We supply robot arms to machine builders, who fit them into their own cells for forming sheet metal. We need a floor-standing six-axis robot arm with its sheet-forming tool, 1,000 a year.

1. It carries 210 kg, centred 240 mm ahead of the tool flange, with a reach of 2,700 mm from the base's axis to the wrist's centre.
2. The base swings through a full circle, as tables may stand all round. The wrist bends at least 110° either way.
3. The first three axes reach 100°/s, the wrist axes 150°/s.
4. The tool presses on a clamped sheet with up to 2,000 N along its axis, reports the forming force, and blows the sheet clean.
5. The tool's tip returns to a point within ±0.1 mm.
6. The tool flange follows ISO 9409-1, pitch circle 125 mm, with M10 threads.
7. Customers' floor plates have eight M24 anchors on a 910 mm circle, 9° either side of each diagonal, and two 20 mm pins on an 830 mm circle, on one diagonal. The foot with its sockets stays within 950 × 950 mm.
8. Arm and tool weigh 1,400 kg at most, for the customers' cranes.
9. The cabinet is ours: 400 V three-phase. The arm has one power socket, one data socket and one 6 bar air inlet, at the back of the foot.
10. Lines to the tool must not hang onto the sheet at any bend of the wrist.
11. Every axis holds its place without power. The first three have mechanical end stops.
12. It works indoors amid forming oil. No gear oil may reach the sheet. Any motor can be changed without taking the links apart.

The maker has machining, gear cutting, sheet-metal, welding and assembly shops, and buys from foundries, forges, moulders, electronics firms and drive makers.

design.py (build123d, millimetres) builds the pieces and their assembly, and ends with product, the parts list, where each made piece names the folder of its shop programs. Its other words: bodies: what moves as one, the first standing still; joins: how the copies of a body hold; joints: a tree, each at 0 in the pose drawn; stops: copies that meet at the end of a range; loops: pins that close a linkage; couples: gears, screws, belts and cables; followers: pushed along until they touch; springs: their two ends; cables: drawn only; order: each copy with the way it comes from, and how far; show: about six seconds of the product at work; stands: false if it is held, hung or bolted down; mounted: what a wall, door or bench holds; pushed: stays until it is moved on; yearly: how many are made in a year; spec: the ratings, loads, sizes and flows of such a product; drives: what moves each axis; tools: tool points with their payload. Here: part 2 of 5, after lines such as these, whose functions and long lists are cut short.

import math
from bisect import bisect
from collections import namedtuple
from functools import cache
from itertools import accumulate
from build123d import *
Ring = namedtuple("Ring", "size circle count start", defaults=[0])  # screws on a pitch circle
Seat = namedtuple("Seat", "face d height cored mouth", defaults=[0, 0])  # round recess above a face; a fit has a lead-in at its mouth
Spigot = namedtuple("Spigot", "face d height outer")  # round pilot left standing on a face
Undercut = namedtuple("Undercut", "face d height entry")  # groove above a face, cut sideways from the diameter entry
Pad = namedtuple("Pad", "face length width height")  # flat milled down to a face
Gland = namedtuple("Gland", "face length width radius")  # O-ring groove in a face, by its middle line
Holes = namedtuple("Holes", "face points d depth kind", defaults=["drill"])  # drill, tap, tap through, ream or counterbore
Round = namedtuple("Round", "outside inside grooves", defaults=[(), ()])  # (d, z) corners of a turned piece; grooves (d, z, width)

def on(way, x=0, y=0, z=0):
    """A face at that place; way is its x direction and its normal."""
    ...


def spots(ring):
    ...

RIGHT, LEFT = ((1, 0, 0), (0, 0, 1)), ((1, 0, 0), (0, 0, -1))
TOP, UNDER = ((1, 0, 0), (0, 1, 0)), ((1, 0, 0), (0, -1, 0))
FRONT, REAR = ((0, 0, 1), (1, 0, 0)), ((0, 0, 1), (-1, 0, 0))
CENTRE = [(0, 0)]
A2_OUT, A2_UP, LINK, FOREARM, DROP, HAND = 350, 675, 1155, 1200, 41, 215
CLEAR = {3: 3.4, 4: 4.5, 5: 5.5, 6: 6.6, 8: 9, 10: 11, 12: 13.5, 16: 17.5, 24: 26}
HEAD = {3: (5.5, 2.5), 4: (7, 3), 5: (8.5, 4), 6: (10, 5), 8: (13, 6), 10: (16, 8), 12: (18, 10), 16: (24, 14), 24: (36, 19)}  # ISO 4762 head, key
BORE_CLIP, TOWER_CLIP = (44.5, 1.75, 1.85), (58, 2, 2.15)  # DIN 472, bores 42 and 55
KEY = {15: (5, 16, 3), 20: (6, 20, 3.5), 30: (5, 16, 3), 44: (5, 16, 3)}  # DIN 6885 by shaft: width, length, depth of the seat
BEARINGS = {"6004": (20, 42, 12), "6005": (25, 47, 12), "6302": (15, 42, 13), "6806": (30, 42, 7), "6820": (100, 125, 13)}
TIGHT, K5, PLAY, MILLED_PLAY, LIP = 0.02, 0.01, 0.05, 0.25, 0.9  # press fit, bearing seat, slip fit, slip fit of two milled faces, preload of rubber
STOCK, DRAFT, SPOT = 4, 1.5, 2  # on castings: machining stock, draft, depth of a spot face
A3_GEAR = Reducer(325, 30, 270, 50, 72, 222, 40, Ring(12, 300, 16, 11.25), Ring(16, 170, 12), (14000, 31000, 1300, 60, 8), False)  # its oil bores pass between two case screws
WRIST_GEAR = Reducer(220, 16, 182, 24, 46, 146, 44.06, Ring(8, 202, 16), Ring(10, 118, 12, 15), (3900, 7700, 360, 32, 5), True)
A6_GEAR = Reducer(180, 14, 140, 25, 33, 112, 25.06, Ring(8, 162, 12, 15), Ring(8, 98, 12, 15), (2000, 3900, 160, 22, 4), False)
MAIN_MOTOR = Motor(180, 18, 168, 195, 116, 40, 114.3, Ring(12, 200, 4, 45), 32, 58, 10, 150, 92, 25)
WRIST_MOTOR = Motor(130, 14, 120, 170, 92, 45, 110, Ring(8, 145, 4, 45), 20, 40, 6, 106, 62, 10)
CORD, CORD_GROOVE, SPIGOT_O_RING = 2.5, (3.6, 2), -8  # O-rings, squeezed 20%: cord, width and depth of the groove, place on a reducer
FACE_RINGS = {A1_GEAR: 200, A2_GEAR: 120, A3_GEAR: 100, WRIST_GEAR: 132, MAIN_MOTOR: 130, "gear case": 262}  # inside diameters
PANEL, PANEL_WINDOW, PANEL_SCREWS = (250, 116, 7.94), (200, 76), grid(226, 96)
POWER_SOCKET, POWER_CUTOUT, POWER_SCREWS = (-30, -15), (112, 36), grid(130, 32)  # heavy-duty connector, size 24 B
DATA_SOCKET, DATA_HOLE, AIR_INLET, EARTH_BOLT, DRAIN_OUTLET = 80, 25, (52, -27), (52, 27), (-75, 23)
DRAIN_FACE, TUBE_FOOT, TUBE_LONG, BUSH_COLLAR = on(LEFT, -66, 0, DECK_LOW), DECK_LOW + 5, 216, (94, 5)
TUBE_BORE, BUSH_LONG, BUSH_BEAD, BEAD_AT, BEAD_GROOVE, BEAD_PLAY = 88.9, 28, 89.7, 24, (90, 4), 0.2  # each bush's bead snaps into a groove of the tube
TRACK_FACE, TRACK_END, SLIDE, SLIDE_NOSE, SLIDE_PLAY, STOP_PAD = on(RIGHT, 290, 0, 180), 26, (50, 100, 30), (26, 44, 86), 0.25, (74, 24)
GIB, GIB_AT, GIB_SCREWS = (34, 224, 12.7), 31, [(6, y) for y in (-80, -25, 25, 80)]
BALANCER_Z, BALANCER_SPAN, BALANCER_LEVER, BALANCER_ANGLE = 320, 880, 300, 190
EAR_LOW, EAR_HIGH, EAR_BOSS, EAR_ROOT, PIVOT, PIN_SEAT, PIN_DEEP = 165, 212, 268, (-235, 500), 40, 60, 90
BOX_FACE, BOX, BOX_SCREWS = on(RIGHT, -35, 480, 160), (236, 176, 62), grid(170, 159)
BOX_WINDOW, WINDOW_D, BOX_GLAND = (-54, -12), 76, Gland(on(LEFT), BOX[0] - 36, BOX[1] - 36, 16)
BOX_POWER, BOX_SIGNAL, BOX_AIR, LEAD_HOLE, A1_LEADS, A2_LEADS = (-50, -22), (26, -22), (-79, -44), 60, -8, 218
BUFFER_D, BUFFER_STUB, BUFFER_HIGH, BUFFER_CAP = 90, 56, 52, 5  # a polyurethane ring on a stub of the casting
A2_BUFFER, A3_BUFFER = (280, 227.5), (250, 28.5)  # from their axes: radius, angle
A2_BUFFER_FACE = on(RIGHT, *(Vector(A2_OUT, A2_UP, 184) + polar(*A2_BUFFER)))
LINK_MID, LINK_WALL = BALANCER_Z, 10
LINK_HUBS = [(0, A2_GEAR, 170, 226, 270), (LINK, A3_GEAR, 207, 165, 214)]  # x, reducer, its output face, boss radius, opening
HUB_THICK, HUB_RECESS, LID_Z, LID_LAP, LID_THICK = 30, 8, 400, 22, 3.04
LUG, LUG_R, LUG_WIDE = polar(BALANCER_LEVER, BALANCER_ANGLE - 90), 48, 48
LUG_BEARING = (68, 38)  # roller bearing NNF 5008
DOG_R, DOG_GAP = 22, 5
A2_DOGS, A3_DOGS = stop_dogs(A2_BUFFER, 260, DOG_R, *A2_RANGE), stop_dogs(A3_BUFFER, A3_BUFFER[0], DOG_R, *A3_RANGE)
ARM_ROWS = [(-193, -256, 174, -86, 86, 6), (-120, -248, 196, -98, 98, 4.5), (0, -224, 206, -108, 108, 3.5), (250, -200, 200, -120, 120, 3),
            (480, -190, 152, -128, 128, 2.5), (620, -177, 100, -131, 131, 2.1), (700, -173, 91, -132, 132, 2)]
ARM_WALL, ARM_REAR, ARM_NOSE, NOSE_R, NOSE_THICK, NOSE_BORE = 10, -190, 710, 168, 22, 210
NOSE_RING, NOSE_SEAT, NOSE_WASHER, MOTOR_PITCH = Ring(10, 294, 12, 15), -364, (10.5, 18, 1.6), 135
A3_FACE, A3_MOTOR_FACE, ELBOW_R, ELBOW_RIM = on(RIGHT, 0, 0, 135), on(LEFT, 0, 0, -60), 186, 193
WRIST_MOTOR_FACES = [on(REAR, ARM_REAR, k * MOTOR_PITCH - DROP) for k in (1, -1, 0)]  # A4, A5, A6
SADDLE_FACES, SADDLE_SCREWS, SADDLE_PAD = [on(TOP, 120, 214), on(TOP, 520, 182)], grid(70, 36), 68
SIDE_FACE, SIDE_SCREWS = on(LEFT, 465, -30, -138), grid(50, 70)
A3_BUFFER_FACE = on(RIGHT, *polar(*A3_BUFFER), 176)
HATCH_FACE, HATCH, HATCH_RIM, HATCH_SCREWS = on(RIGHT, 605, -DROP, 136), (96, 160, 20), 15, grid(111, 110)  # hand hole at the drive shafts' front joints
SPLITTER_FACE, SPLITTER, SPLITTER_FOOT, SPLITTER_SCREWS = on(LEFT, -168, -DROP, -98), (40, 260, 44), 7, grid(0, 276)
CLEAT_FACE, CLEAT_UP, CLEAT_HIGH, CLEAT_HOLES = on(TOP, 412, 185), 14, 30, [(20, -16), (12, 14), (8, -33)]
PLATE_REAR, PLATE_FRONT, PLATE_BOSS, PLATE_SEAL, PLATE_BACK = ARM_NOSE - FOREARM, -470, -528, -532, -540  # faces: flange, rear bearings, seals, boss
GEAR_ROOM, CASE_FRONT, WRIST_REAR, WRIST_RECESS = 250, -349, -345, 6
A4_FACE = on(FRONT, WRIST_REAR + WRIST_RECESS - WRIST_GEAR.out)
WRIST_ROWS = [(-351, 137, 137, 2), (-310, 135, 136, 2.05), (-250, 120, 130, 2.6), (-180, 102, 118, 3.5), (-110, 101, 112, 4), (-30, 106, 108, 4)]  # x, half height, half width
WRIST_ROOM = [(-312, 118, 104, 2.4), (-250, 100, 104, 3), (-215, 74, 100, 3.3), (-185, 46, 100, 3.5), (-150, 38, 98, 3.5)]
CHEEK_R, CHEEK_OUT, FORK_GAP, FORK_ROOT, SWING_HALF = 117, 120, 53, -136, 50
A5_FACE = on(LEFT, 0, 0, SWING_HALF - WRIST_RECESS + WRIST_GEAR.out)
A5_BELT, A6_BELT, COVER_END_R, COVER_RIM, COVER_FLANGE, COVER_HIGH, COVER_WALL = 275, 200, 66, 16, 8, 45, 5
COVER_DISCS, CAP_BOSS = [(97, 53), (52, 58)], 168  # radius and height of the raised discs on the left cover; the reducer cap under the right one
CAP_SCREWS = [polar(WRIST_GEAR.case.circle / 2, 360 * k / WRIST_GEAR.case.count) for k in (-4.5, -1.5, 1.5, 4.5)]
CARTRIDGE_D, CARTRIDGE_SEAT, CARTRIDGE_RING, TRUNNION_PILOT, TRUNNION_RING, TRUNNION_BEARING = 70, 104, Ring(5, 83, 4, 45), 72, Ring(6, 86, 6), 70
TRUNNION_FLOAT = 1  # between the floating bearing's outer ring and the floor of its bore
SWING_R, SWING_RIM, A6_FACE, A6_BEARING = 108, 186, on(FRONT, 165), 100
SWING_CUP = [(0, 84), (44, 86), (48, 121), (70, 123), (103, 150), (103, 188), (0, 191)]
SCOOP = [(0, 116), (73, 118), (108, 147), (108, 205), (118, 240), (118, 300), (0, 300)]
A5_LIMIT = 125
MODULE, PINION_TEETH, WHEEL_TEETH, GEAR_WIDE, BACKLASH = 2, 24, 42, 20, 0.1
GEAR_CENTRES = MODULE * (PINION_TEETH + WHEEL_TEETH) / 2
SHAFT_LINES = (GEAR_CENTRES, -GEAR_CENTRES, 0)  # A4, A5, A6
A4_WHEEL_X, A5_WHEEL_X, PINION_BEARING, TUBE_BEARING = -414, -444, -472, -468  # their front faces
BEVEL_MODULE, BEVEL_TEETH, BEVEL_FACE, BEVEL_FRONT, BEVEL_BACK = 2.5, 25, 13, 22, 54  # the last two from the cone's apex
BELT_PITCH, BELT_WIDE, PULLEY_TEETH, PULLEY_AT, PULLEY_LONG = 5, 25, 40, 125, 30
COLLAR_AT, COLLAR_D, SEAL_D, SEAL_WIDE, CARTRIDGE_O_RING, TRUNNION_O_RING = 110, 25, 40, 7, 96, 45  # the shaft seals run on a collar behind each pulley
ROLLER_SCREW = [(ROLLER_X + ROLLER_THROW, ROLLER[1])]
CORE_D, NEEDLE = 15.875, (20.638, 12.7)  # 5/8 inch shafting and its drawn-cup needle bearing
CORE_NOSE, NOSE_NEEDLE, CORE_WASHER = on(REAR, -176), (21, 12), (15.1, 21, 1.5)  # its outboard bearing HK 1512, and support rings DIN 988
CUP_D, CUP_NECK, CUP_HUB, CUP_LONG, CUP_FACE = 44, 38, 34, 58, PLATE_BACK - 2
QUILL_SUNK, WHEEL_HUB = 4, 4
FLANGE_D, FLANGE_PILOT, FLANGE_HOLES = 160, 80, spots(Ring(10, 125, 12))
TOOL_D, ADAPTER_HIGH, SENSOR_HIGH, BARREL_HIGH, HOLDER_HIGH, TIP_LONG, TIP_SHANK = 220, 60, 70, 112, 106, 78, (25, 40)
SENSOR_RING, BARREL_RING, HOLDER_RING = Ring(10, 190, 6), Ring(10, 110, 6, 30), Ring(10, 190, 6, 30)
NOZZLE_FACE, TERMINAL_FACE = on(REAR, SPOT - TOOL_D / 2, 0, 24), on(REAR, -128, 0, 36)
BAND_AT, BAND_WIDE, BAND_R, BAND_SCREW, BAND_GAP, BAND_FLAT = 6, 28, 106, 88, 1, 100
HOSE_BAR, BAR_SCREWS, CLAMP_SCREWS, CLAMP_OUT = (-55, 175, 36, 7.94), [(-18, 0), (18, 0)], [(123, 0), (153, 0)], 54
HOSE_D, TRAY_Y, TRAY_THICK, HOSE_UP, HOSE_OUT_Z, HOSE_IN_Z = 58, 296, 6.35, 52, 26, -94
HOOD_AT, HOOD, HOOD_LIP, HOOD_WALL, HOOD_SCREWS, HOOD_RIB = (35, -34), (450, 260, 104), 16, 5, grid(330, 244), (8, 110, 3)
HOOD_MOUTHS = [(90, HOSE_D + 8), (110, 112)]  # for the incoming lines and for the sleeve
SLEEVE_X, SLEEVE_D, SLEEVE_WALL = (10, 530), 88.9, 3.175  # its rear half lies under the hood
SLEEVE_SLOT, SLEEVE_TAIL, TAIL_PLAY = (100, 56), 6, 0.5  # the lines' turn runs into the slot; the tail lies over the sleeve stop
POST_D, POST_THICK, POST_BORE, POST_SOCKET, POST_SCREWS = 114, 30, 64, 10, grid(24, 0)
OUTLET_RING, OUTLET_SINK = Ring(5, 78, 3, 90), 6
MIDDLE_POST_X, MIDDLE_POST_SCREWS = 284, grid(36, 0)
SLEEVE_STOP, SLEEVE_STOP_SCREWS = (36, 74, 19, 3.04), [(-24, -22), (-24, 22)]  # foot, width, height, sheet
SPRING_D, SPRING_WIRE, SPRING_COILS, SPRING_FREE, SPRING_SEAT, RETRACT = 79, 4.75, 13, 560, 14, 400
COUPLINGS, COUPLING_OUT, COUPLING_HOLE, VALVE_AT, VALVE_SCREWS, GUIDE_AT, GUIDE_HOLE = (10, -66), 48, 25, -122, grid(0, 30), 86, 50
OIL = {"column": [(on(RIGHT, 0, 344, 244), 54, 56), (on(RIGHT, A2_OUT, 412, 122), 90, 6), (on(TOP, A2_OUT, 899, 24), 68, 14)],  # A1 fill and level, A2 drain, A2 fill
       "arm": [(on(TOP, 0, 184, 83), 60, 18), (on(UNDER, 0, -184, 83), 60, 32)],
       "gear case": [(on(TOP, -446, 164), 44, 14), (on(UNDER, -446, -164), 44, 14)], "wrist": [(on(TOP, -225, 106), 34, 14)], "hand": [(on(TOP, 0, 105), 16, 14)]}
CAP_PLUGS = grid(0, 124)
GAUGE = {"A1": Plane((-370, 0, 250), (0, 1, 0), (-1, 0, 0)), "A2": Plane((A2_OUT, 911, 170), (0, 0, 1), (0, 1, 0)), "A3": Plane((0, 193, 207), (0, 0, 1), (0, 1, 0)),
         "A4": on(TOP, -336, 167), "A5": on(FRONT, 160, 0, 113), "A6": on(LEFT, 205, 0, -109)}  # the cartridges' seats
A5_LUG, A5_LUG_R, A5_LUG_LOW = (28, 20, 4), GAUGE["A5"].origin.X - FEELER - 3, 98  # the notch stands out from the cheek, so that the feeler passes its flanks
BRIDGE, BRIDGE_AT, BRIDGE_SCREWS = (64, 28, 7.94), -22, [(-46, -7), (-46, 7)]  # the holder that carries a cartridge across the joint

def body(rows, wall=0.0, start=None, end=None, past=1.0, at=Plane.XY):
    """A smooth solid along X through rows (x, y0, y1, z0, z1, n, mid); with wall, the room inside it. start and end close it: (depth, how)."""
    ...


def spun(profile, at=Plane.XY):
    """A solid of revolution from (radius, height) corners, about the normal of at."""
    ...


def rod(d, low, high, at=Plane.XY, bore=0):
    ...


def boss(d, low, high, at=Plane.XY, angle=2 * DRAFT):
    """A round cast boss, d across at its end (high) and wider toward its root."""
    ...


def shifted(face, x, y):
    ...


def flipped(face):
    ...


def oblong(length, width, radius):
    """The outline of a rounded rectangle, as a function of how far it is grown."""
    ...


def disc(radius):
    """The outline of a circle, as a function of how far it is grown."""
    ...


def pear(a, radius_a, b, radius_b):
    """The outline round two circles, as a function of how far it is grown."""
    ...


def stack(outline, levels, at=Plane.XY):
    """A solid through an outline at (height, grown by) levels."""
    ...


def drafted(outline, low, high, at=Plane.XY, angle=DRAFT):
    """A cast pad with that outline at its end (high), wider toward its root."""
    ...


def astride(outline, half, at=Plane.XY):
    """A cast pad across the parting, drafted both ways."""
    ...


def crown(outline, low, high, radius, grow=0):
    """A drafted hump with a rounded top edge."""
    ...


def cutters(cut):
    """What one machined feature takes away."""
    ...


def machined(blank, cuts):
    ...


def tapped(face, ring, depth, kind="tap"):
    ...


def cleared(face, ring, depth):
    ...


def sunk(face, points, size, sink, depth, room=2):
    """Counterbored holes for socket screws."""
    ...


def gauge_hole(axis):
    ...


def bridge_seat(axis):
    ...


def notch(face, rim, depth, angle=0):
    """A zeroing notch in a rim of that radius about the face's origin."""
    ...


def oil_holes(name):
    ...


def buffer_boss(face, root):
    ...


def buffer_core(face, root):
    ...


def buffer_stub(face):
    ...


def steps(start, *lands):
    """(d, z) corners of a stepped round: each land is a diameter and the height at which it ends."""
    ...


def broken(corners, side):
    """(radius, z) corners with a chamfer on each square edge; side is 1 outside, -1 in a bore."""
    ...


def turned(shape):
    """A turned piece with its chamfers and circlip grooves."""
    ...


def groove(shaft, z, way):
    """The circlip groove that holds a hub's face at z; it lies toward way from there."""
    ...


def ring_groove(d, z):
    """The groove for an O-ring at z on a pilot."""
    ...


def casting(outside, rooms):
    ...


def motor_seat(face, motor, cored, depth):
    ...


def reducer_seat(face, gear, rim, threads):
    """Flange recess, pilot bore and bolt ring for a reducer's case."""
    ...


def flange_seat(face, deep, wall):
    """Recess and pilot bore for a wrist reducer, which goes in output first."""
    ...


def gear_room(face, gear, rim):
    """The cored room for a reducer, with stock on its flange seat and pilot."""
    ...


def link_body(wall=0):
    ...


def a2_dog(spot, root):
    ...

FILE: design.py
@cache
def link_outside():
    with BuildPart() as link:
        add(link_body())
        for x, _, face, r, opening in LINK_HUBS:
            low = face - HUB_RECESS - STOCK
            add(spun([(0, low), (r - 8, low), (r - 2, low + 8), (r + 2, LINK_MID - 10), (0, LINK_MID - 10)], on(RIGHT, x)))
            add(boss(opening + 2 * LID_LAP + 4, LINK_MID + 10, LID_Z + STOCK, on(RIGHT, x), 12))
        add(astride(pear((0, 0), LUG_R + 2, LUG, LUG_R), LUG_WIDE / 2 + STOCK, on(RIGHT, 0, 0, LINK_MID)))
        for spot in A2_DOGS:
            add(a2_dog(spot, A2_BUFFER_FACE.origin.Z + BUFFER_HIGH + DOG_GAP))
        middle = (Vector(A3_DOGS[0]) + A3_DOGS[1]).normalized() * A3_BUFFER[0]
        for k, spot in enumerate(A3_DOGS):  # A3's two dogs are the ends of one rib
            add(drafted(pear(middle, 10 + 2 * k, spot, DOG_R), LINK_MID - 10, A3_BUFFER_FACE.origin.Z + DOG_GAP, on(RIGHT, LINK)))
    return link.part


@cache
def link_rooms():
    with BuildPart() as room:
        add(link_body(LINK_WALL))
        for x, gear, face, r, opening in LINK_HUBS:
            floor, bolts = face + HUB_THICK + STOCK / 2, gear.carrier.circle / 2
            add(spun([(0, floor - 18), (bolts - 34, floor - 18), (bolts - 20, floor), (r - 28, floor), (r - 18, floor + 10), (r - 17, LINK_MID - 14), (opening / 2, LINK_MID + 20), (opening / 2, LID_Z + STOCK + 2), (0, LID_Z + STOCK + 2)], on(RIGHT, x)))
    return [room.part]


def lid_ring(opening):
    return Ring(6, opening + LID_LAP + 2, 6, 30)


LINK_CUTS = [
    *(cut for x, gear, face, r, opening in LINK_HUBS for cut in (
        Seat(on(LEFT, x, 0, face - HUB_RECESS), 2 * r + 4, STOCK),
        Seat(on(LEFT, x, 0, face), gear.hub, HUB_RECESS, 0, HUB_RECESS),
        notch(on(LEFT, x, 0, face - HUB_RECESS), r - 2, 16),
        cleared(on(LEFT, x, 0, face), gear.carrier, HUB_THICK + STOCK),
        Seat(on(RIGHT, x, 0, LID_Z), opening + 2 * LID_LAP + 14, STOCK, opening - 4),
        Holes(on(RIGHT, x, 0, face + HUB_THICK + STOCK / 2), spots(gear.carrier), 28, STOCK / 2, "counterbore"),
        tapped(on(RIGHT, x, 0, LID_Z), lid_ring(opening), 12))),
    Seat(on(LEFT, *LUG, LINK_MID - LUG_WIDE / 2), 2 * LUG_R + 8, STOCK),
    Seat(on(RIGHT, *LUG, LINK_MID + LUG_WIDE / 2), 2 * LUG_R + 8, STOCK),
    Seat(on(RIGHT, *LUG, LINK_MID - LUG_WIDE / 2 - 1), LUG_BEARING[0], LUG_WIDE + 1, 0, LUG_WIDE + 1),
]


def make_link_arm():
    return machined(casting(link_outside(), link_rooms()), LINK_CUTS)


def elbow_recess(grow):
    floor = A3_MOTOR_FACE.origin.Z + 3
    return stack(oblong(214, 214, 40), [(floor + grow, grow - 6), (floor - 6, grow), (-140, grow + 30)])


def flank_dimple(grow):
    return stack(pear((560, 10), 42, (610, -5), 34), [(-104 + grow, grow - 14), (-110, grow), (-150, grow + 22)])


@cache
def arm_outside():
    with BuildPart() as arm:
        add(body([(*row, 0) for row in ARM_ROWS]))
        add(rod(2 * NOSE_R, -40, 20, on(FRONT, ARM_NOSE, -DROP)) & stack(oblong(NOSE_THICK + 4, 400, 2), [(4 - NOSE_R, 0), (0, 3.3), (NOSE_R - 4, 0)], on(RIGHT, ARM_NOSE - NOSE_THICK / 2, -DROP)))
        add(spun([(0, 10), (ELBOW_R + 5, 10), (ELBOW_R, ELBOW_RIM - 4), (ELBOW_R - 4, ELBOW_RIM), (0, ELBOW_RIM)]))
        add(elbow_recess(0), mode=Mode.SUBTRACT)
        add(flank_dimple(0), mode=Mode.SUBTRACT)
        add(drafted(oblong(186, 186, 24), -8, STOCK, A3_MOTOR_FACE))
        add(stack(oblong(24, 2 * MOTOR_PITCH + 136, 5), [(-68, 0), (0, 1.6), (68, 0)], on(RIGHT, ARM_REAR + 8, -DROP)))
        for face in SADDLE_FACES:
            add(astride(oblong(100, 84, 8), SADDLE_PAD / 2, on(RIGHT, face.origin.X, face.origin.Y - 40)))
        add(stack(oblong(90, 24, 4), [(-24, 0), (0, 0.3), (24, 0)], on(RIGHT, ARM_REAR + 50, ARM_ROWS[0][1] + 10)))  # tooling foot
        add(astride(oblong(64, 24, 6), 16, on(RIGHT, CLEAT_FACE.origin.X, CLEAT_FACE.origin.Y - 9)))
        add(drafted(oblong(32, SPLITTER[1] + 40, 8), -17, STOCK, SPLITTER_FACE))
        add(drafted(oblong(76, 96, 12), -30, STOCK, SIDE_FACE, 10))
        add(drafted(pear((0, 0), 80, polar(*A3_BUFFER), BUFFER_D / 2 + 4), 20, A3_BUFFER_FACE.origin.Z - 8))
        add(buffer_boss(A3_BUFFER_FACE, -10))
        add(drafted(oblong(HATCH[0] + 2 * HATCH_RIM, HATCH[1] + 2 * HATCH_RIM, HATCH[2] + HATCH_RIM), -60, STOCK, HATCH_FACE))
    return arm.part


@cache
def arm_rooms():
    with BuildPart() as room:
        add(body([(ARM_REAR + 24, *ARM_ROWS[0][1:], 0), *((*row, 0) for row in ARM_ROWS[1:-1]), (ARM_NOSE - 30, *ARM_ROWS[-1][1:], 0)], ARM_WALL, past=0))
        add(elbow_recess(ARM_WALL + 2), mode=Mode.SUBTRACT)
        add(flank_dimple(ARM_WALL), mode=Mode.SUBTRACT)
        for spot in spots(MAIN_MOTOR.bolts):
            add(rod(26, -34, 0, shifted(A3_MOTOR_FACE, *spot)), mode=Mode.SUBTRACT)
        add(spun([(0, 58), (138, 58), (150, 70), (162, 88), (162, 130), (0, 130)]), mode=Mode.SUBTRACT)
        for face, depth, _ in OIL["arm"]:
            add(rod(40, -depth - 8, 30, face), mode=Mode.SUBTRACT)
        add(rod(40, -46, 0, SADDLE_FACES[0]), mode=Mode.SUBTRACT)
        add(drafted(pear(polar(A3_BUFFER[0] - 32, A3_BUFFER[1]), 38, polar(*A3_BUFFER), 34), 40, A3_BUFFER_FACE.origin.Z - 26))
        add(buffer_core(A3_BUFFER_FACE, -40))
        add(stack(oblong(*HATCH), [(-80, 0), (STOCK + 2, 0)], HATCH_FACE))
        add(rod(NOSE_BORE - 2 * STOCK, -50, 10, on(FRONT, ARM_NOSE, -DROP)))
        add(rod(100, -30, STOCK + 2, A3_MOTOR_FACE))
        for face in WRIST_MOTOR_FACES:
            add(rod(96, -40, 12, face))
        add(rod(50, 40, 90))
        add(gear_room(A3_FACE, A3_GEAR, ELBOW_RIM - A3_FACE.origin.Z))
    return [room.part]


ARM_SEATS = [
    *reducer_seat(A3_FACE, A3_GEAR, STOCK, 38),
    Seat(on(RIGHT, 0, 0, 64), 62, 9, 48, 9),
    Pad(A3_MOTOR_FACE, 188, 188, STOCK),
    *motor_seat(A3_MOTOR_FACE, MAIN_MOTOR, 98, 22),
    Pad(SIDE_FACE, 84, 104, STOCK),
    Holes(SIDE_FACE, SIDE_SCREWS, 6, 12, "tap"),
    Seat(on(FRONT, ARM_NOSE, -DROP), 2 * NOSE_R + 6, 6, NOSE_BORE - 12),
    Seat(on(FRONT, ARM_NOSE - 12, -DROP), NOSE_BORE, 12, NOSE_BORE - 12, 12),
    tapped(on(FRONT, ARM_NOSE, -DROP), NOSE_RING, NOSE_THICK + 6, "tap through"),
    Pad(WRIST_MOTOR_FACES[2], 180, 440, 10),
    *(cut for face in WRIST_MOTOR_FACES for cut in motor_seat(face, WRIST_MOTOR, 94, 19)),
    *(cut for face in SADDLE_FACES for cut in (Pad(face, 110, 74, 5), Holes(face, SADDLE_SCREWS, 8, 16, "tap"))),
    Holes(SADDLE_FACES[0], CENTRE, 16, 30, "tap"),  # for a lifting eye
    Holes(SADDLE_FACES[1], CENTRE, 8, 16, "tap"),
    Pad(CLEAT_FACE, 70, 36, 5),
    Holes(CLEAT_FACE, CENTRE, 8, 12, "tap"),
    Pad(SPLITTER_FACE, 40, SPLITTER[1] + 48, STOCK),
    Holes(SPLITTER_FACE, SPLITTER_SCREWS, 6, 11, "tap"),
]
ARM_BOSSES = [
    Pad(HATCH_FACE, HATCH[0] + 2 * HATCH_RIM + 4, HATCH[1] + 2 * HATCH_RIM + 4, STOCK),
    Holes(HATCH_FACE, HATCH_SCREWS, 6, 12, "tap"),
    *buffer_stub(A3_BUFFER_FACE),
    *bridge_seat("A3"),
    *oil_holes("arm"),
]


def make_arm_housing():
    return machined(casting(arm_outside(), arm_rooms()), ARM_SEATS + ARM_BOSSES)


def cover_outline(span):
    return pear((0, 0), CHEEK_R, (-span, 0), COVER_END_R)


def cover_screws(span):
    big, small = CHEEK_R - COVER_RIM / 2, COVER_END_R - COVER_RIM / 2
    square = 90 + math.degrees(math.asin((big - small) / span))
    ends = [(Vector(polar(big, side * square)), Vector(polar(small, side * square)) - Vector(span, 0)) for side in (1, -1)]
    nose, shares = (CAP_SCREWS, (0.3, 0.65, 1)) if span == A5_BELT else ([polar(big, k * square / 3) for k in (-1, 1)], (0, 0.5, 1))
    return [*nose, *(tuple(a + (b - a) * t)[:2] for a, b in ends for t in shares)]


def wrist_loft(rows):
    return body([(x, -high, high, -wide, wide, full, 0) for x, high, wide, full in rows])


WRIST_SIDES = [(RIGHT, 1, A5_BELT), (LEFT, -1, A6_BELT)]


@cache
def wrist_outside():
    with BuildPart() as wrist:
        for way, _, span in WRIST_SIDES:
            add(drafted(cover_outline(span), 0, CHEEK_OUT + STOCK, on(way), 1.2))
        add(wrist_loft(WRIST_ROWS))
        add(drafted(oblong(*A5_LUG), 0, CHEEK_OUT - 1, on(RIGHT, A5_LUG_R - A5_LUG[0] / 2)))
        add(stack(oblong(40, 400, 10), [(-160, 3), (0, 0), (160, 3)], on(RIGHT, WRIST_REAR - 25)), mode=Mode.SUBTRACT)  # draft on the rear face
        for way, _, span in WRIST_SIDES:
            add(stack(oblong(2 * (span + COVER_END_R + 2), 400, 10), [(CHEEK_OUT + STOCK - 1, 0), (160, 60)], on(way)), mode=Mode.SUBTRACT)
    return wrist.part


@cache
def wrist_rooms():
    seat, r = A5_FACE.origin.Z - WRIST_GEAR.thick, WRIST_GEAR.flange / 2
    with BuildPart() as fork:
        add(stack(oblong(-2 * FORK_ROOT, 2 * FORK_GAP, 12), [(-135, 0), (135, 0)], on(TOP)))
        add(stack(oblong(20, 40, 1), [(0, 0), (A5_LUG_LOW, 0)], on(RIGHT, CHEEK_R + 10)))
        for side in (1, -1):
            add(Rot(0, 0, side * (A5_LIMIT + 1)) * spun(SCOOP, on(FRONT)))
        add(spun([(0, -126), (99, -126), (97, -92), (91, -86), (57, -86), (57, 0), (WRIST_GEAR.pilot / 2 - STOCK, 0), (WRIST_GEAR.pilot / 2 - STOCK, seat + STOCK), (r - 2, seat + STOCK), (r - 2, 126), (0, 126)]))
    with BuildPart() as room:
        add(wrist_loft(WRIST_ROOM))
        for way, _, span in WRIST_SIDES:
            add(rod(CARTRIDGE_D + 34, 70, 130, on(way, -span)), mode=Mode.SUBTRACT)
            add(rod(CARTRIDGE_D - 2 * STOCK, 20, 126, on(way, -span)))
        add(rod(74, -40, 8, on(REAR, WRIST_REAR)))
        add(boss(32, -30, 0, CORE_NOSE), mode=Mode.SUBTRACT)
    return [fork.part, room.part]


WRIST_CUTS = [
    Seat(on(REAR, WRIST_REAR), 310, 6, 72),
    Seat(on(REAR, WRIST_REAR + WRIST_RECESS), WRIST_GEAR.hub, WRIST_RECESS, 72, WRIST_RECESS),
    tapped(on(REAR, WRIST_REAR + WRIST_RECESS), WRIST_GEAR.carrier, 28, "tap through"),
    Holes(CORE_NOSE, CENTRE, NOSE_NEEDLE[0], NOSE_NEEDLE[1] + 6, "ream"),
    notch(on(REAR, WRIST_REAR), WRIST_ROWS[0][1], 16, 90),
    *(cut for way, side, span in WRIST_SIDES for cut in (
        Pad(on(way, (CHEEK_R - span - COVER_END_R) / 2, 0, side * CHEEK_OUT), CHEEK_R + span + COVER_END_R + 10, 290, STOCK + 1),
        Seat(on(way, -span, 0, side * CARTRIDGE_SEAT), 98, CHEEK_OUT - CARTRIDGE_SEAT, CARTRIDGE_D - 10),
        Seat(on(way, -span, 0, side * 66), CARTRIDGE_D, CARTRIDGE_SEAT - 66, CARTRIDGE_D - 10, CARTRIDGE_SEAT - 66),
        tapped(on(way, -span, 0, side * CARTRIDGE_SEAT), CARTRIDGE_RING, 14),
        Holes(on(way, 0, 0, side * CHEEK_OUT), ROLLER_SCREW, 8, 15, "tap"),
        Holes(on(way, 0, 0, side * CHEEK_OUT), cover_screws(span), 5, 14, "tap"))),
    *flange_seat(A5_FACE, CHEEK_OUT - A5_FACE.origin.Z + WRIST_GEAR.thick, 21),
    tapped(flipped(A5_FACE.offset(WRIST_GEAR.thick)), WRIST_GEAR.case, 21, "tap through"),
    Seat(on(LEFT, 0, 0, TRUNNION_FLOAT - TRUNNION_BEARING), BEARINGS["6820"][1], 16 + TRUNNION_FLOAT, 112, 16 + TRUNNION_FLOAT),
    notch(on(RIGHT, 0, 0, CHEEK_OUT), A5_LUG_R, 14),
    *oil_holes("wrist"),
]


def make_wrist_body():
    return machined(casting(wrist_outside(), wrist_rooms()), WRIST_CUTS)


def gear_case_outside():
    rear, front = PLATE_FRONT - STOCK, CASE_FRONT + STOCK
    return spun([(0, rear), (NOSE_R + 1, rear), (NOSE_R - 1, -416), (NOSE_R - 6, -408), (NOSE_R - 8, front - 2), (NOSE_R - 10, front), (0, front)], on(FRONT))


def gear_case_rooms():
    rear, seat, front, r, pilot = PLATE_FRONT - STOCK - 1, A4_FACE.origin.X + WRIST_GEAR.thick - STOCK, CASE_FRONT + STOCK + 1, GEAR_ROOM / 2, WRIST_GEAR.pilot / 2 - STOCK
    return [spun([(0, rear), (r - 3, rear), (r - 6, seat - 5), (r - 11, seat), (pilot, seat), (pilot - 1, front), (0, front)], on(FRONT))]


CASE_RING_R, NOSE_HALF = (FACE_RINGS["gear case"] + CORD) / 2, (NOSE_SEAT - PLATE_FRONT) / 2 + 1  # the long holes are drilled from both ends
GEAR_CASE_CUTS = [
    Seat(on(REAR, PLATE_FRONT), 2 * NOSE_R + 8, STOCK, GEAR_ROOM - 10),
    Seat(on(REAR, PLATE_FRONT + 6), GEAR_ROOM, 6, GEAR_ROOM - 10, 6),
    Gland(on(REAR, PLATE_FRONT), 2 * CASE_RING_R, 2 * CASE_RING_R, CASE_RING_R),
    cleared(on(REAR, PLATE_FRONT), NOSE_RING, NOSE_HALF),
    *flange_seat(A4_FACE, STOCK, 20),
    Seat(on(FRONT, CASE_FRONT), 2 * NOSE_R, STOCK, WRIST_GEAR.pilot - 14),
    tapped(on(FRONT, CASE_FRONT), WRIST_GEAR.case, 20, "tap through"),
    *sunk(on(FRONT, CASE_FRONT), spots(NOSE_RING), 10, CASE_FRONT - NOSE_SEAT, CASE_FRONT - NOSE_SEAT + NOSE_HALF, 3),
    *bridge_seat("A4"),
    *oil_holes("gear case"),
]


def make_gear_case():
    return machined(casting(gear_case_outside(), gear_case_rooms()), GEAR_CASE_CUTS)


def bearing_plate_outside():
    front, rear = PLATE_FRONT + 4 + STOCK, PLATE_BACK - STOCK
    with BuildPart() as plate:
        add(spun([(0, front), (NOSE_R + 1, front), (NOSE_R, PLATE_REAR - STOCK), (NOSE_BORE / 2 + 6, PLATE_REAR - STOCK), (NOSE_BORE / 2 + 3, PLATE_REAR - 8), (0, PLATE_REAR - 8)], on(FRONT)))
        add(drafted(pear((0, GEAR_CENTRES), 30, (0, -GEAR_CENTRES), 30), PLATE_REAR, rear, on(FRONT)))
        for y in SHAFT_LINES:
            add(boss(31, rear, front, on(FRONT, 0, y), DRAFT), mode=Mode.SUBTRACT)
    return plate.part


PLATE_CLIPS = (PINION_BEARING, PINION_BEARING, PLATE_BOSS + BEARINGS["6302"][2])
BEARING_PLATE_CUTS = [
    Seat(on(FRONT, PLATE_FRONT + 4), 2 * NOSE_R + 8, STOCK),
    Spigot(on(FRONT, PLATE_FRONT), GEAR_ROOM - MILLED_PLAY, 4, 2 * NOSE_R + 8),
    Holes(on(FRONT, PLATE_FRONT + 4), [(0, y) for y in SHAFT_LINES], 37, PLATE_FRONT - PLATE_BACK + 6, "counterbore"),
    *(Seat(on(FRONT, PLATE_BOSS, y), 42, PLATE_FRONT + 4 - PLATE_BOSS, 37, PLATE_FRONT + 4 - PLATE_BOSS) for y in SHAFT_LINES),
    *(Undercut(on(FRONT, x, y), BORE_CLIP[0], BORE_CLIP[2], 41) for x, y in zip(PLATE_CLIPS, SHAFT_LINES)),
    Pad(on(REAR, PLATE_BACK), 70, 200, STOCK),
    *(Seat(on(REAR, PLATE_SEAL, y), SEAL_D, PLATE_SEAL - PLATE_BACK, 37, PLATE_SEAL - PLATE_BACK) for y in SHAFT_LINES),
    Spigot(on(REAR, PLATE_REAR), NOSE_BORE - MILLED_PLAY, 8, 2 * NOSE_R + 8),
    cleared(on(FRONT, PLATE_FRONT), NOSE_RING, PLATE_FRONT - PLATE_REAR + STOCK),
]


def make_bearing_plate():
    return machined(bearing_plate_outside(), BEARING_PLATE_CUTS)


@cache
def swing_outside():
    half = SWING_HALF + STOCK
    with BuildPart() as swing:
        add(spun([(0, -half), (SWING_R - 1, -half), (SWING_R + 1, 0), (SWING_R - 1, half), (0, half)]))
        add(spun(SWING_CUP, on(FRONT)))
        add(drafted(oblong(11, 22, 3), 60, GAUGE["A5"].origin.Z + 10, on(RIGHT, GAUGE["A5"].origin.X - 3)))  # for the zeroing cartridge
    return swing.part


def swing_rooms():
    r, face = A6_GEAR.pilot / 2 - STOCK, A6_FACE.origin.X
    with BuildPart() as room:
        add(spun([(0, 35), (42, 35), (49, 22), (69, 22), (77, 38), (91, 38), (94, 0), (91, -38), (62, -38), (56, -35), (32, -35), (32, -56), (0, -56)]))
        add(spun([(0, 80), (19, 80), (19, 136), (r, 136), (r, face + STOCK), (A6_GEAR.flange / 2 + 3, face + STOCK), (A6_GEAR.flange / 2 + 4, 193), (0, 193)], on(FRONT)))
    return [room.part]


SWING_CUTS = [
    Seat(on(RIGHT, 0, 0, SWING_HALF), 2 * SWING_R + 4, STOCK),
    Seat(on(RIGHT, 0, 0, SWING_HALF - WRIST_RECESS), WRIST_GEAR.hub, WRIST_RECESS, 0, WRIST_RECESS),
    tapped(on(RIGHT, 0, 0, SWING_HALF - WRIST_RECESS), WRIST_GEAR.carrier, 22, "tap through"),
    Seat(on(LEFT, 0, 0, -SWING_HALF), 2 * SWING_R + 4, STOCK, 60),
    Seat(on(LEFT, 0, 0, -34), TRUNNION_PILOT, 16, 62, 16),
    tapped(on(LEFT, 0, 0, -SWING_HALF), TRUNNION_RING, 15, "tap through"),
    Seat(on(FRONT, SWING_RIM), 2 * SWING_R, 6, A6_GEAR.pilot),
    Seat(A6_FACE, A6_GEAR.flange + 4, STOCK, A6_GEAR.pilot - 10),
    Seat(A6_FACE.offset(-27), A6_GEAR.pilot, 27, A6_GEAR.pilot - 10, 27),
    tapped(A6_FACE, A6_GEAR.case, 14),
    Seat(on(FRONT, A6_BEARING), BEARINGS["6005"][1], 36, 37, 36),
    *gauge_hole("A5"),
    *bridge_seat("A6"),
    *oil_holes("hand"),
]


def make_swing_housing():
    return machined(casting(swing_outside(), swing_rooms()), SWING_CUTS)


def lid(outline, rim, high, radius, wall, hump=None):
    """A cast cover, a flat flange and a hump: its outside and its room."""
    hump = hump or outline
    with BuildPart() as cover:
        add(drafted(outline, -STOCK / 2, COVER_FLANGE))
        add(crown(hump, 0, high, radius, -rim))
        fillet(cover.faces().filter_by(Plane.XY).sort_by(Axis.Z)[1].inner_wires()[0].edges(), 2)
    return cover.part, [crown(hump, -STOCK, high - wall, radius - wall, -rim - wall)]


def lid_cuts(middle, length, width, points, size):
    return [Pad(on(LEFT, middle), length + 8, width + 8, STOCK / 2), Holes(on(LEFT), points, CLEAR[size], COVER_FLANGE),
            Holes(on(RIGHT, 0, 0, COVER_FLANGE), points, HEAD[size][0] + 2, SPOT, "counterbore")]


def right_cover_shell():
    return lid(cover_outline(A5_BELT), COVER_RIM, COVER_HIGH, 16, COVER_WALL, pear((0, 0), (WRIST_GEAR.case.circle + COVER_RIM) / 2, (-A5_BELT, 0), COVER_END_R))


def left_cover_shell():
    outside, (hollow,) = lid(cover_outline(A6_BELT), COVER_RIM, COVER_HIGH, 16, COVER_WALL)
    with BuildPart() as cover:
        add(outside)
        for r, high in COVER_DISCS:
            add(crown(disc(r), COVER_HIGH - 20, high, 4))
    with BuildPart() as room:
        add(hollow)
        for r, high in COVER_DISCS:
            add(crown(disc(r), COVER_HIGH - 20, high - COVER_WALL, 2, -COVER_WALL - 1))
    return cover.part, [room.part]


def cover_cuts(span):
    return lid_cuts((CHEEK_R - span - COVER_END_R) / 2, CHEEK_R + span + COVER_END_R, 2 * CHEEK_R, cover_screws(span), 5)


def make_right_cover():
    return machined(casting(*right_cover_shell()), cover_cuts(A5_BELT))


def make_left_cover():
    return machined(casting(*left_cover_shell()), cover_cuts(A6_BELT))


def resolver_box_shell():
    return lid(oblong(*BOX[:2], 30), 17, BOX[2], 10, 7)


RESOLVER_BOX_CUTS = [
    *lid_cuts(0, *BOX[:2], BOX_SCREWS, 6),
    BOX_GLAND,
    *(cut for spot, size in ((BOX_POWER, 32), (BOX_SIGNAL, 25), (BOX_AIR, 12)) for cut in (
        Holes(on(RIGHT, 0, 0, BOX[2]), [spot], 44 if size > 12 else 22, SPOT, "counterbore"), Holes(on(RIGHT, 0, 0, BOX[2] - SPOT), [spot], size, 5, "tap through"))),
]


def make_resolver_box():
    return machined(casting(*resolver_box_shell()), RESOLVER_BOX_CUTS)


def hood_shell():
    """One hump over each run of the lines, and a lower roof over their turn."""
    length, width, high = HOOD
    runs = [HOOD_AT[1] - z for z in (HOSE_IN_Z, HOSE_OUT_Z)]
    humps = [(oblong(length - 2 * HOOD_LIP, width - 2 * HOOD_LIP - abs(HOSE_OUT_Z - HOSE_IN_Z), 44), high, 32, y) for y in runs] + [(oblong(length - 2 * HOOD_LIP - 12, 150, 24), high - 14, 14, 0)]
    with BuildPart() as hood:
        add(drafted(oblong(length, width, 40), -STOCK / 2, COVER_FLANGE))
        for outline, top, radius, y in humps:
            add(Pos(0, y) * crown(outline, 0, top, radius))
        add(drafted(oblong(*HOOD_RIB), high - 20, high - 1))
    with BuildPart() as room:
        for outline, top, radius, y in humps:
            add(Pos(0, y) * crown(outline, -STOCK, top - HOOD_WALL, radius - HOOD_WALL, -HOOD_WALL))
        for y, mouth in zip(runs, HOOD_MOUTHS):
            add(stack(oblong(*mouth, 10), [(-STOCK, 0), (high + 5, -3)], on(RIGHT, length / 2, y)))
    return hood.part, [room.part]


HOOD_CUTS = lid_cuts(0, *HOOD[:2], HOOD_SCREWS, 5)


def make_hood():
    return machined(casting(*hood_shell()), HOOD_CUTS)

# ---------------------------------------------------------------- turned pieces

BEVEL_END = BEVEL_FRONT - 3.5
SHAFT_BEARINGS, SEAL_AT = (BEVEL_BACK, COLLAR_AT - BEARINGS["6004"][2]), COLLAR_AT + 3
HOLDER_END, CAP_TOP = SEAL_AT + SEAL_WIDE + 1, PULLEY_AT - 1
BEARING_BORE = ((42, COLLAR_AT), (37, SEAL_AT), (SEAL_D, HOLDER_END))
BEARING_CLIP = ((BORE_CLIP[0], BEVEL_BACK - BORE_CLIP[2], BORE_CLIP[2]),)
QUILL_WHEEL, QUILL_BEARING, QUILL_REAR = -A5_WHEEL_X - A5_BELT, QUILL_SUNK - WRIST_REAR - WRIST_RECESS - A5_BELT, -TUBE_BEARING - A5_BELT  # from the bevel's apex
QUILL_END = QUILL_REAR + 12
CORE_TIP, CORE_BEARING = -CORE_NOSE.origin.X - A6_BELT - NOSE_NEEDLE[1] - 1, -PLATE_BOSS - A6_BELT
CORE_WASHERS = (BEVEL_BACK, CORE_BEARING - BEARINGS["6302"][2] - CORE_WASHER[2])
CUP_KEY, STUB_END = 16, PLATE_BOSS - CUP_FACE + CUP_HUB - 4
STUB_KEY = PLATE_BOSS - CUP_FACE + CUP_KEY  # the three input shafts' keys and ends lie that far behind their rear bearings
SPRING_FITTED = SLEEVE_X[1] - SLEEVE_X[0] - SPRING_SEAT
CLEVIS, EYE = 100, 28  # widths of the counterbalance's ends

CABLE_TUBE = Round((*steps(0, (100 + 4 * TIGHT, TUBE_LONG - 9)), (93, TUBE_LONG)), steps(0, (TUBE_BORE, TUBE_LONG)),  # its cone leads the seal's lip on
                   tuple((BEAD_GROOVE[0], z, BEAD_GROOVE[1]) for z in (BEAD_AT - BEAD_PLAY, TUBE_LONG - BEAD_AT + BEAD_PLAY - BEAD_GROOVE[1])))
TUBE_BUSH = Round(((TUBE_BORE - 2 * MILLED_PLAY, -BUSH_LONG), *steps(-BEAD_AT - 1, (BUSH_BEAD, 0), BUSH_COLLAR)),
                  (*steps(-BUSH_LONG, (85, -19)), (78, -12), (76, -8), (76, -4), (80, 1), (88, BUSH_COLLAR[1])), ((TUBE_BORE - MILLED_PLAY, -BEAD_AT, BEAD_AT),))
REAR_PIN = Round(steps(EAR_BOSS - PIN_DEEP, (PIN_SEAT + 4 * TIGHT, EAR_BOSS), (PIN_SEAT + 6, EAR_BOSS + 4), (PIN_SEAT, BALANCER_Z - EYE / 2 - 0.1), (PIVOT - PLAY, BALANCER_Z + EYE / 2 + 7)), (),
                 (groove(PIVOT, BALANCER_Z + EYE / 2 + 0.1, 1),))
REAR_PIN_THREAD = Holes(on(LEFT, 0, 0, EAR_BOSS - PIN_DEEP), CENTRE, 12, 26, "tap")
ROD_PIN = Round(steps(-CLEVIS / 2 - 7, (PIVOT - PLAY, CLEVIS / 2), (50, CLEVIS / 2 + 8)), (), (groove(PIVOT, -CLEVIS / 2, -1),))
CARTRIDGE = Round(steps(48, (CARTRIDGE_D - PLAY, CARTRIDGE_SEAT), (95, COLLAR_AT + 1), (56, HOLDER_END)), steps(48, *BEARING_BORE), (*BEARING_CLIP, ring_groove(CARTRIDGE_D, CARTRIDGE_O_RING)))
TRUNNION = Round(steps(40, (TRUNNION_PILOT - PLAY, SWING_HALF), (100, TRUNNION_BEARING + 13), (107, TRUNNION_BEARING + 20), (56, HOLDER_END)), steps(40, *BEARING_BORE),
                 (*BEARING_CLIP, ring_groove(TRUNNION_PILOT, TRUNNION_O_RING)))
CAP_FLOOR = A5_FACE.origin.Z + WRIST_GEAR.spigot + 1
REDUCER_CAP = Round(steps(A5_FACE.origin.Z, (WRIST_GEAR.flange, CHEEK_OUT), (CAP_BOSS, CAP_TOP)), steps(A5_FACE.origin.Z, (WRIST_GEAR.pilot, CAP_FLOOR), (34, CAP_TOP - SEAL_WIDE), (SEAL_D, CAP_TOP)))
BEVEL_SHAFT = Round(steps(BEVEL_END, (20, COLLAR_AT), (COLLAR_D, PULLEY_AT), (20, PULLEY_AT + PULLEY_LONG + 3.5)), (), (groove(20, BEVEL_FRONT, -1), groove(20, PULLEY_AT + PULLEY_LONG, 1)))
BEVEL_KEY, PULLEY_KEY = BEVEL_BACK - 12, PULLEY_AT + PULLEY_LONG / 2
QUILL = Round(steps(BEVEL_END, (30, QUILL_END)), steps(BEVEL_END, (NEEDLE[0], BEVEL_END + NEEDLE[1]), (18, QUILL_END - NEEDLE[1]), (NEEDLE[0], QUILL_END)),
              (groove(30, BEVEL_FRONT, -1), groove(30, QUILL_BEARING + 7, 1), groove(30, QUILL_WHEEL, -1), groove(30, QUILL_REAR + 7, 1)))
CORE_SHAFT = Round(((13, CORE_TIP - 3), *steps(CORE_TIP, (15, BEVEL_BACK + 6), (CORE_D, CORE_WASHERS[1] - 4.5), (15 + K5, CORE_BEARING + STUB_END))), (),
                   (groove(15, BEVEL_FRONT, -1), groove(15, BEVEL_BACK + CORE_WASHER[2], 1), groove(15, CORE_WASHERS[1], -1), groove(15, CORE_BEARING, 1)))
SHAFT_SPACER = Round(steps(0, (25, SHAFT_BEARINGS[1] - BEVEL_BACK - 12)), steps(0, (20.2, SHAFT_BEARINGS[1] - BEVEL_BACK - 12)))
QUILL_SPACER = Round(steps(0, (34, QUILL_BEARING - BEVEL_BACK)), steps(0, (30.2, QUILL_BEARING - BEVEL_BACK)))
TOOL_FLANGE = Round(steps(-23, (FLANGE_D - PLAY, 0)), steps(-23, (A6_GEAR.hub, -17), (40, -8), (FLANGE_PILOT, 0)))
ADAPTER = Round(steps(-6, (FLANGE_PILOT - PLAY, 0), (FLANGE_D, 38), (TOOL_D, ADAPTER_HIGH)), steps(-6, (40, 22), (144, ADAPTER_HIGH)))
BARREL = Round(steps(-4, (80 - PLAY, 0), (150, 6), (TOOL_D, BARREL_HIGH)), steps(-4, (40, 20), (160, BARREL_HIGH)))
HOLDER = Round((*steps(-5, (160 - PLAY, 0), (TOOL_D - 8, 8), (TOOL_D, 64)), (170, 64), (80, HOLDER_HIGH)), steps(-5, (120, 40), (14, HOLDER_HIGH - TIP_SHANK[1] - 2), (TIP_SHANK[0], HOLDER_HIGH)))
TIP_NOSE = 10
TIP = Round((*steps(-TIP_SHANK[1], (TIP_SHANK[0] - 2 * PLAY, 0), (62, 10)), (44, 22), (44, 48), (2 * TIP_NOSE, TIP_LONG - TIP_NOSE - 4), (2 * TIP_NOSE, TIP_LONG - TIP_NOSE)))
POST = Round(steps(POST_SOCKET - POST_THICK, (POST_D, POST_SOCKET)), steps(POST_SOCKET - POST_THICK, (POST_BORE, 0), (SLEEVE_D + 0.3, POST_SOCKET)))
MIDDLE_POST = POST._replace(inside=steps(POST_SOCKET - POST_THICK, (SLEEVE_D + 0.3, POST_SOCKET)))
SLIDER = Round(steps(0, (SLEEVE_D - 2 * SLEEVE_WALL - 0.5, SPRING_SEAT), (67, SPRING_SEAT + SPRING_FITTED - RETRACT)), steps(0, (HOSE_D + 1, SPRING_SEAT + SPRING_FITTED - RETRACT)))


def pinion_shape(wheel_x):
    """From the back of its rear bearing."""
    front = wheel_x - PLATE_BOSS
    return Round(steps(-STUB_END, (20 + K5, PINION_BEARING - PLATE_BOSS), (25, front - GEAR_WIDE), (MODULE * (PINION_TEETH + 2), front)), (), (groove(20, 0, -1),))


def wheel_shape(bore, hub=0):
    """A5's wheel has a hub that meets the quill's rear bearing."""
    lands = [(MODULE * (WHEEL_TEETH + 2), GEAR_WIDE), *([(34, GEAR_WIDE + hub)] if hub else [])]
    return Round(steps(0, *lands), steps(0, (bore, GEAR_WIDE + hub)))


def key_face(shaft, z):
    """The floor of a key's seat; the key lies along the shaft, on its +X side."""
    return Plane((shaft / 2 - KEY[shaft][2], 0, z), (0, 0, 1), (1, 0, 0))


@cache
def make_key(shaft):
    width, length, _ = KEY[shaft]
    with BuildPart() as key:
        with BuildSketch():
            SlotOverall(length, width)
        extrude(amount=width)
    return key.part


def keyed(shape, shaft, *heights):
    with BuildPart() as piece:
        add(turned(shape))
        for z in heights:
            add(key_face(shaft, z) * make_key(shaft), mode=Mode.SUBTRACT)
    return piece.part


def keyway_top(bore):
    return bore / 2 + KEY[bore][0] - KEY[bore][2] + 0.3


def keyway(bore, low, high):
    return Solid.make_box(keyway_top(bore), KEY[bore][0], high - low, on(RIGHT, 0, -KEY[bore][0] / 2, low))


def flank(module, teeth, count=5):
    """(radius, half angle in degrees) along an involute flank of 20 degrees, from root to tip."""
    pitch, pressure = module * teeth / 2, math.radians(20)
    base, root = pitch * math.cos(pressure), pitch - 1.25 * module
    half = (math.pi * module / 2 - BACKLASH) / (2 * pitch) + math.tan(pressure) - pressure
    radii = [max(base, root) + (pitch + module - max(base, root)) * (k / (count - 1)) ** 1.5 for k in range(count)]
    return [(r, math.degrees(half - math.tan(t := math.acos(min(base / r, 1))) + t)) for r in [root] * (root < base) + radii]


def spur_teeth(teeth, low, high):
    side = flank(MODULE, teeth)
    with BuildPart() as gear:
        with BuildSketch(Plane.XY.offset(low)):
            Polygon(*(polar(r, 360 * k / teeth + way * a) for k in range(teeth) for way in (-1, 1) for r, a in side[::-way]), align=None)
        extrude(amount=high - low)
    return gear.part


def wheel(bore, hub=0):
    with BuildPart() as gear:
        add(turned(wheel_shape(bore, hub)))
        add(spur_teeth(WHEEL_TEETH, -1, GEAR_WIDE + WHEEL_HUB + 1), mode=Mode.INTERSECT)
        add(keyway(bore, 0, GEAR_WIDE + WHEEL_HUB), mode=Mode.SUBTRACT)
    return gear.part


def pinion(wheel_x):
    with BuildPart() as gear:
        add(keyed(pinion_shape(wheel_x), 20, -STUB_KEY))
        add(spur_teeth(PINION_TEETH, -STUB_END - 1, wheel_x - PLATE_BOSS + 1), mode=Mode.INTERSECT)
    return gear.part


def make_a4_wheel():
    return wheel(44)


def make_a5_wheel():
    return wheel(30, WHEEL_HUB)


def make_a4_pinion():
    return pinion(A4_WHEEL_X)


def make_a5_pinion():
    return pinion(A5_WHEEL_X)


def make_quill():
    return keyed(QUILL, 30, BEVEL_KEY, QUILL_WHEEL + GEAR_WIDE / 2)


def make_core_shaft():
    return keyed(CORE_SHAFT, 15, BEVEL_KEY, CORE_BEARING + STUB_KEY)


def make_bevel_shaft():
    return keyed(BEVEL_SHAFT, 20, BEVEL_KEY, PULLEY_KEY)


def make_shaft_spacer():
    return turned(SHAFT_SPACER)


def make_quill_spacer():
    return turned(QUILL_SPACER)


def make_cable_tube():
    return turned(CABLE_TUBE)


def make_tube_bush():
    return turned(TUBE_BUSH)


def make_rear_pin():
    return machined(turned(REAR_PIN), [REAR_PIN_THREAD])


def make_rod_pin():
    return turned(ROD_PIN)


CARTRIDGE_CUTS = [cleared(on(RIGHT, 0, 0, COLLAR_AT + 1), CARTRIDGE_RING, COLLAR_AT + 1 - CARTRIDGE_SEAT)]
CAP_SINK = 10
REDUCER_CAP_CUTS = [*sunk(on(RIGHT, 0, 0, CHEEK_OUT), spots(WRIST_GEAR.case), 8, CAP_SINK, CHEEK_OUT - A5_FACE.origin.Z, 1), Holes(on(RIGHT, 0, 0, CHEEK_OUT), CAP_SCREWS, 5, 14, "tap"),
                    Holes(on(RIGHT, 0, 0, CAP_TOP), CAP_PLUGS, 12, CAP_TOP - CAP_FLOOR, "tap through")]
TRUNNION_CUTS = [cleared(on(RIGHT, 0, 0, TRUNNION_BEARING + 20), TRUNNION_RING, TRUNNION_BEARING + 20 - SWING_HALF)]
TOOL_FLANGE_CUTS = [*sunk(on(RIGHT), spots(A6_GEAR.carrier), 8, 9, 17, 1), Holes(on(RIGHT), FLANGE_HOLES[1:], 10, 23, "tap through"), Holes(on(RIGHT), FLANGE_HOLES[:1], 10, 11, "ream"),
                    notch(on(RIGHT), FLANGE_D / 2, 14)]
ADAPTER_SCREWS = FLANGE_HOLES[1::2]
ADAPTER_CUTS = [Holes(on(LEFT), ADAPTER_SCREWS, CLEAR[10], 22), Holes(on(LEFT), FLANGE_HOLES[:1], 10, 11, "ream"), tapped(on(RIGHT, 0, 0, ADAPTER_HIGH), SENSOR_RING, 22, "tap through")]
BARREL_CUTS = [cleared(on(LEFT), BARREL_RING, 20), tapped(on(RIGHT, 0, 0, BARREL_HIGH), HOLDER_RING, 24), Holes(NOZZLE_FACE.offset(SPOT), CENTRE, 22, SPOT, "counterbore"), Holes(NOZZLE_FACE, CENTRE, 12, 10, "tap")]
HOLDER_CUTS = sunk(on(RIGHT, 0, 0, 64), spots(HOLDER_RING), 10, 24, 64)
TIP_THREAD = Holes(on(LEFT, 0, 0, -TIP_SHANK[1]), CENTRE, 12, 24, "tap")
POST_FLAT = on(UNDER, 0, -HOSE_UP, POST_SOCKET - POST_THICK / 2)
POST_FOOT = on(UNDER, 0, -HOSE_UP, (POST_SOCKET - POST_THICK) / 2)
POST_CUTS = [Pad(POST_FLAT, 54, POST_THICK + 4, POST_D / 2 - HOSE_UP), Holes(POST_FOOT, POST_SCREWS, 6, 14, "tap"),
             *sunk(on(RIGHT), spots(OUTLET_RING), OUTLET_RING.size, OUTLET_SINK, POST_THICK - POST_SOCKET, 1)]
MIDDLE_POST_CUTS = [POST_CUTS[0], Holes(POST_FOOT, MIDDLE_POST_SCREWS, 6, 13, "tap through")]
SLEEVE_RUN_OUT, TAIL_UNDER = SLEEVE_TAIL + 20, HOSE_UP - SLEEVE_STOP[2] - TAIL_PLAY
SLEEVE_CUTS = [Pad(on(FRONT, SLEEVE_SLOT[1] / 2, 0, (SLEEVE_SLOT[0] - SLEEVE_RUN_OUT) / 2), SLEEVE_SLOT[0] + SLEEVE_RUN_OUT, SLEEVE_SLOT[1], (SLEEVE_D - SLEEVE_SLOT[1]) / 2 + 1),
               Pad(on(UNDER, 0, -TAIL_UNDER, -SLEEVE_RUN_OUT / 2), SLEEVE_D, SLEEVE_RUN_OUT, SLEEVE_D / 2 - TAIL_UNDER + 1)]


def make_cartridge():
    return machined(turned(CARTRIDGE), CARTRIDGE_CUTS)


def make_trunnion():
    return machined(turned(TRUNNION), TRUNNION_CUTS)


def make_reducer_cap():
    """It closes the oil room of A5's reducer toward the belt."""
    return machined(turned(REDUCER_CAP), REDUCER_CAP_CUTS)


def make_tool_flange():
    return machined(turned(TOOL_FLANGE), TOOL_FLANGE_CUTS)


def make_tool_adapter():
    return machined(turned(ADAPTER), ADAPTER_CUTS)


def make_tool_barrel():
    return machined(turned(BARREL), BARREL_CUTS)


def make_tip_holder():
    return machined(turned(HOLDER), HOLDER_CUTS)


def make_forming_tip():
    with BuildPart() as tip:
        with BuildSketch(Plane.XZ):
            with BuildLine():
                side = Polyline((0, TIP_LONG), (0, -TIP_SHANK[1]), *broken(TIP.outside, 1)[:-2], (TIP_NOSE, TIP_LONG - TIP_NOSE))
                TangentArc(side @ 1, (0, TIP_LONG), tangent=(0, 1))
            make_face()
        revolve(axis=Axis.Z)
        add(cutters(TIP_THREAD), mode=Mode.SUBTRACT)
    return tip.part


def make_sleeve_post():
    return machined(turned(POST), POST_CUTS)


def make_middle_post():
    return machined(turned(MIDDLE_POST), MIDDLE_POST_CUTS)


def make_spring_sleeve():
    return machined(rod(SLEEVE_D, -SLEEVE_TAIL, SLEEVE_X[1] - SLEEVE_X[0], bore=SLEEVE_D - 2 * SLEEVE_WALL), SLEEVE_CUTS)


def make_spring_seat():
    return turned(SLIDER)


def make_return_spring():
    """0.97 N/mm, from 53 to 440 N; its coils are drawn as a sleeve."""
    return rod(SPRING_D, 0, SPRING_FITTED, bore=SPRING_D - 2 * SPRING_WIRE)


BAND = Round(steps(-BAND_WIDE / 2, (2 * BAND_R, BAND_WIDE / 2)), steps(-BAND_WIDE / 2, (FLANGE_D, BAND_WIDE / 2)))
BAND_SEAT = on(FRONT, 44, -BAND_SCREW)
BAND_CUTS = [Pad(on(TOP, 0, BAND_FLAT), 80, BAND_WIDE + 4, BAND_R - BAND_FLAT), Holes(on(TOP, 0, BAND_FLAT), BAR_SCREWS, 8, 14, "tap"),
             Pad(BAND_SEAT, BAND_WIDE + 24, 28, 33), Holes(BAND_SEAT, CENTRE, CLEAR[8], BAND_SEAT.origin.X), Holes(on(FRONT, 0, -BAND_SCREW), CENTRE, 8, 16, "tap")]


def make_hose_band():
    """A slit collar that clamps the hose bar to the tool's neck."""
    with BuildPart() as band:
        add(machined(turned(BAND), BAND_CUTS))
        with Locations((0, -BAND_SCREW)):
            Box(2 * BAND_GAP, 40, BAND_WIDE, mode=Mode.SUBTRACT)
    return band.part


def make_stop_slide():
    with BuildPart() as slide:
        for width, length, height in (SLIDE, SLIDE_NOSE):
            with BuildSketch():
                Rectangle(width, length)
            extrude(amount=height)
    return slide.part


# ---------------------------------------------------------------- sheet pieces


def plate(outline, thick, holes, windows=()):
    """holes: (d, points); windows: (point, length, width)."""
    with BuildPart() as sheet:
        with BuildSketch():
            add(outline)
            for d, points in holes:
                with Locations(*points):
                    Circle(d / 2, mode=Mode.SUBTRACT)
            for point, length, width in windows:
                with Locations(point):
                    RectangleRounded(length, width, 3, mode=Mode.SUBTRACT)
        extrude(amount=thick)
    return sheet.part


def folded(line, thick, y0, y1, cuts):
    """A strip bent along the (x, z) corners of its middle line, with an inside radius of one thickness."""
    with BuildPart() as sheet:
        with BuildSketch(Plane.XZ.offset(-y1)):
            with BuildLine():
                FilletPolyline(*line, radius=1.5 * thick)
            trace(line_width=thick)
        extrude(amount=y1 - y0)
        for cut in cuts:
            add(cutters(cut), mode=Mode.SUBTRACT)
    return sheet.part


SOCKET_THREADS = [(POWER_SOCKET[0] + x, POWER_SOCKET[1] + y) for x, y in POWER_SCREWS]


def make_connector_panel():
    holes = [(CLEAR[6], PANEL_SCREWS), (DATA_HOLE, [(DATA_SOCKET, 0)]), (20, [DRAIN_OUTLET]), (12, [AIR_INLET]), (8, [EARTH_BOLT]), (4, SOCKET_THREADS)]
    return plate(oblong(*PANEL[:2], 8)(), PANEL[2], holes, [(POWER_SOCKET, *POWER_CUTOUT)])


def hub_lid(opening):
    return plate(Face(Wire.make_circle(opening / 2 + LID_LAP)), LID_THICK, [(CLEAR[6], spots(lid_ring(opening))), (GUIDE_HOLE, CENTRE)])


def make_shoulder_lid():
    return hub_lid(LINK_HUBS[0][4])


def make_elbow_lid():
    return hub_lid(LINK_HUBS[1][4])


def make_hatch_lid():
    return plate(oblong(*HATCH)(HATCH_RIM), LID_THICK, [(CLEAR[6], HATCH_SCREWS)])


def make_stop_gib():
    return plate(oblong(*GIB[:2], 6)(), GIB[2], [(CLEAR[10], GIB_SCREWS)])


def make_gauge_holder():
    return plate(Pos(BRIDGE_AT, 0) * oblong(*BRIDGE[:2], 6)(), BRIDGE[2], [(CLEAR[5], BRIDGE_SCREWS), (8, CENTRE)])


POST_XS = (MIDDLE_POST_X + POST_FOOT.origin.Z, SLEEVE_X[1] - POST_FOOT.origin.Z)
TRAY_POSTS = [(x, u - HOSE_OUT_Z) for x, pair in zip(POST_XS, (MIDDLE_POST_SCREWS, POST_SCREWS)) for u, _ in pair]
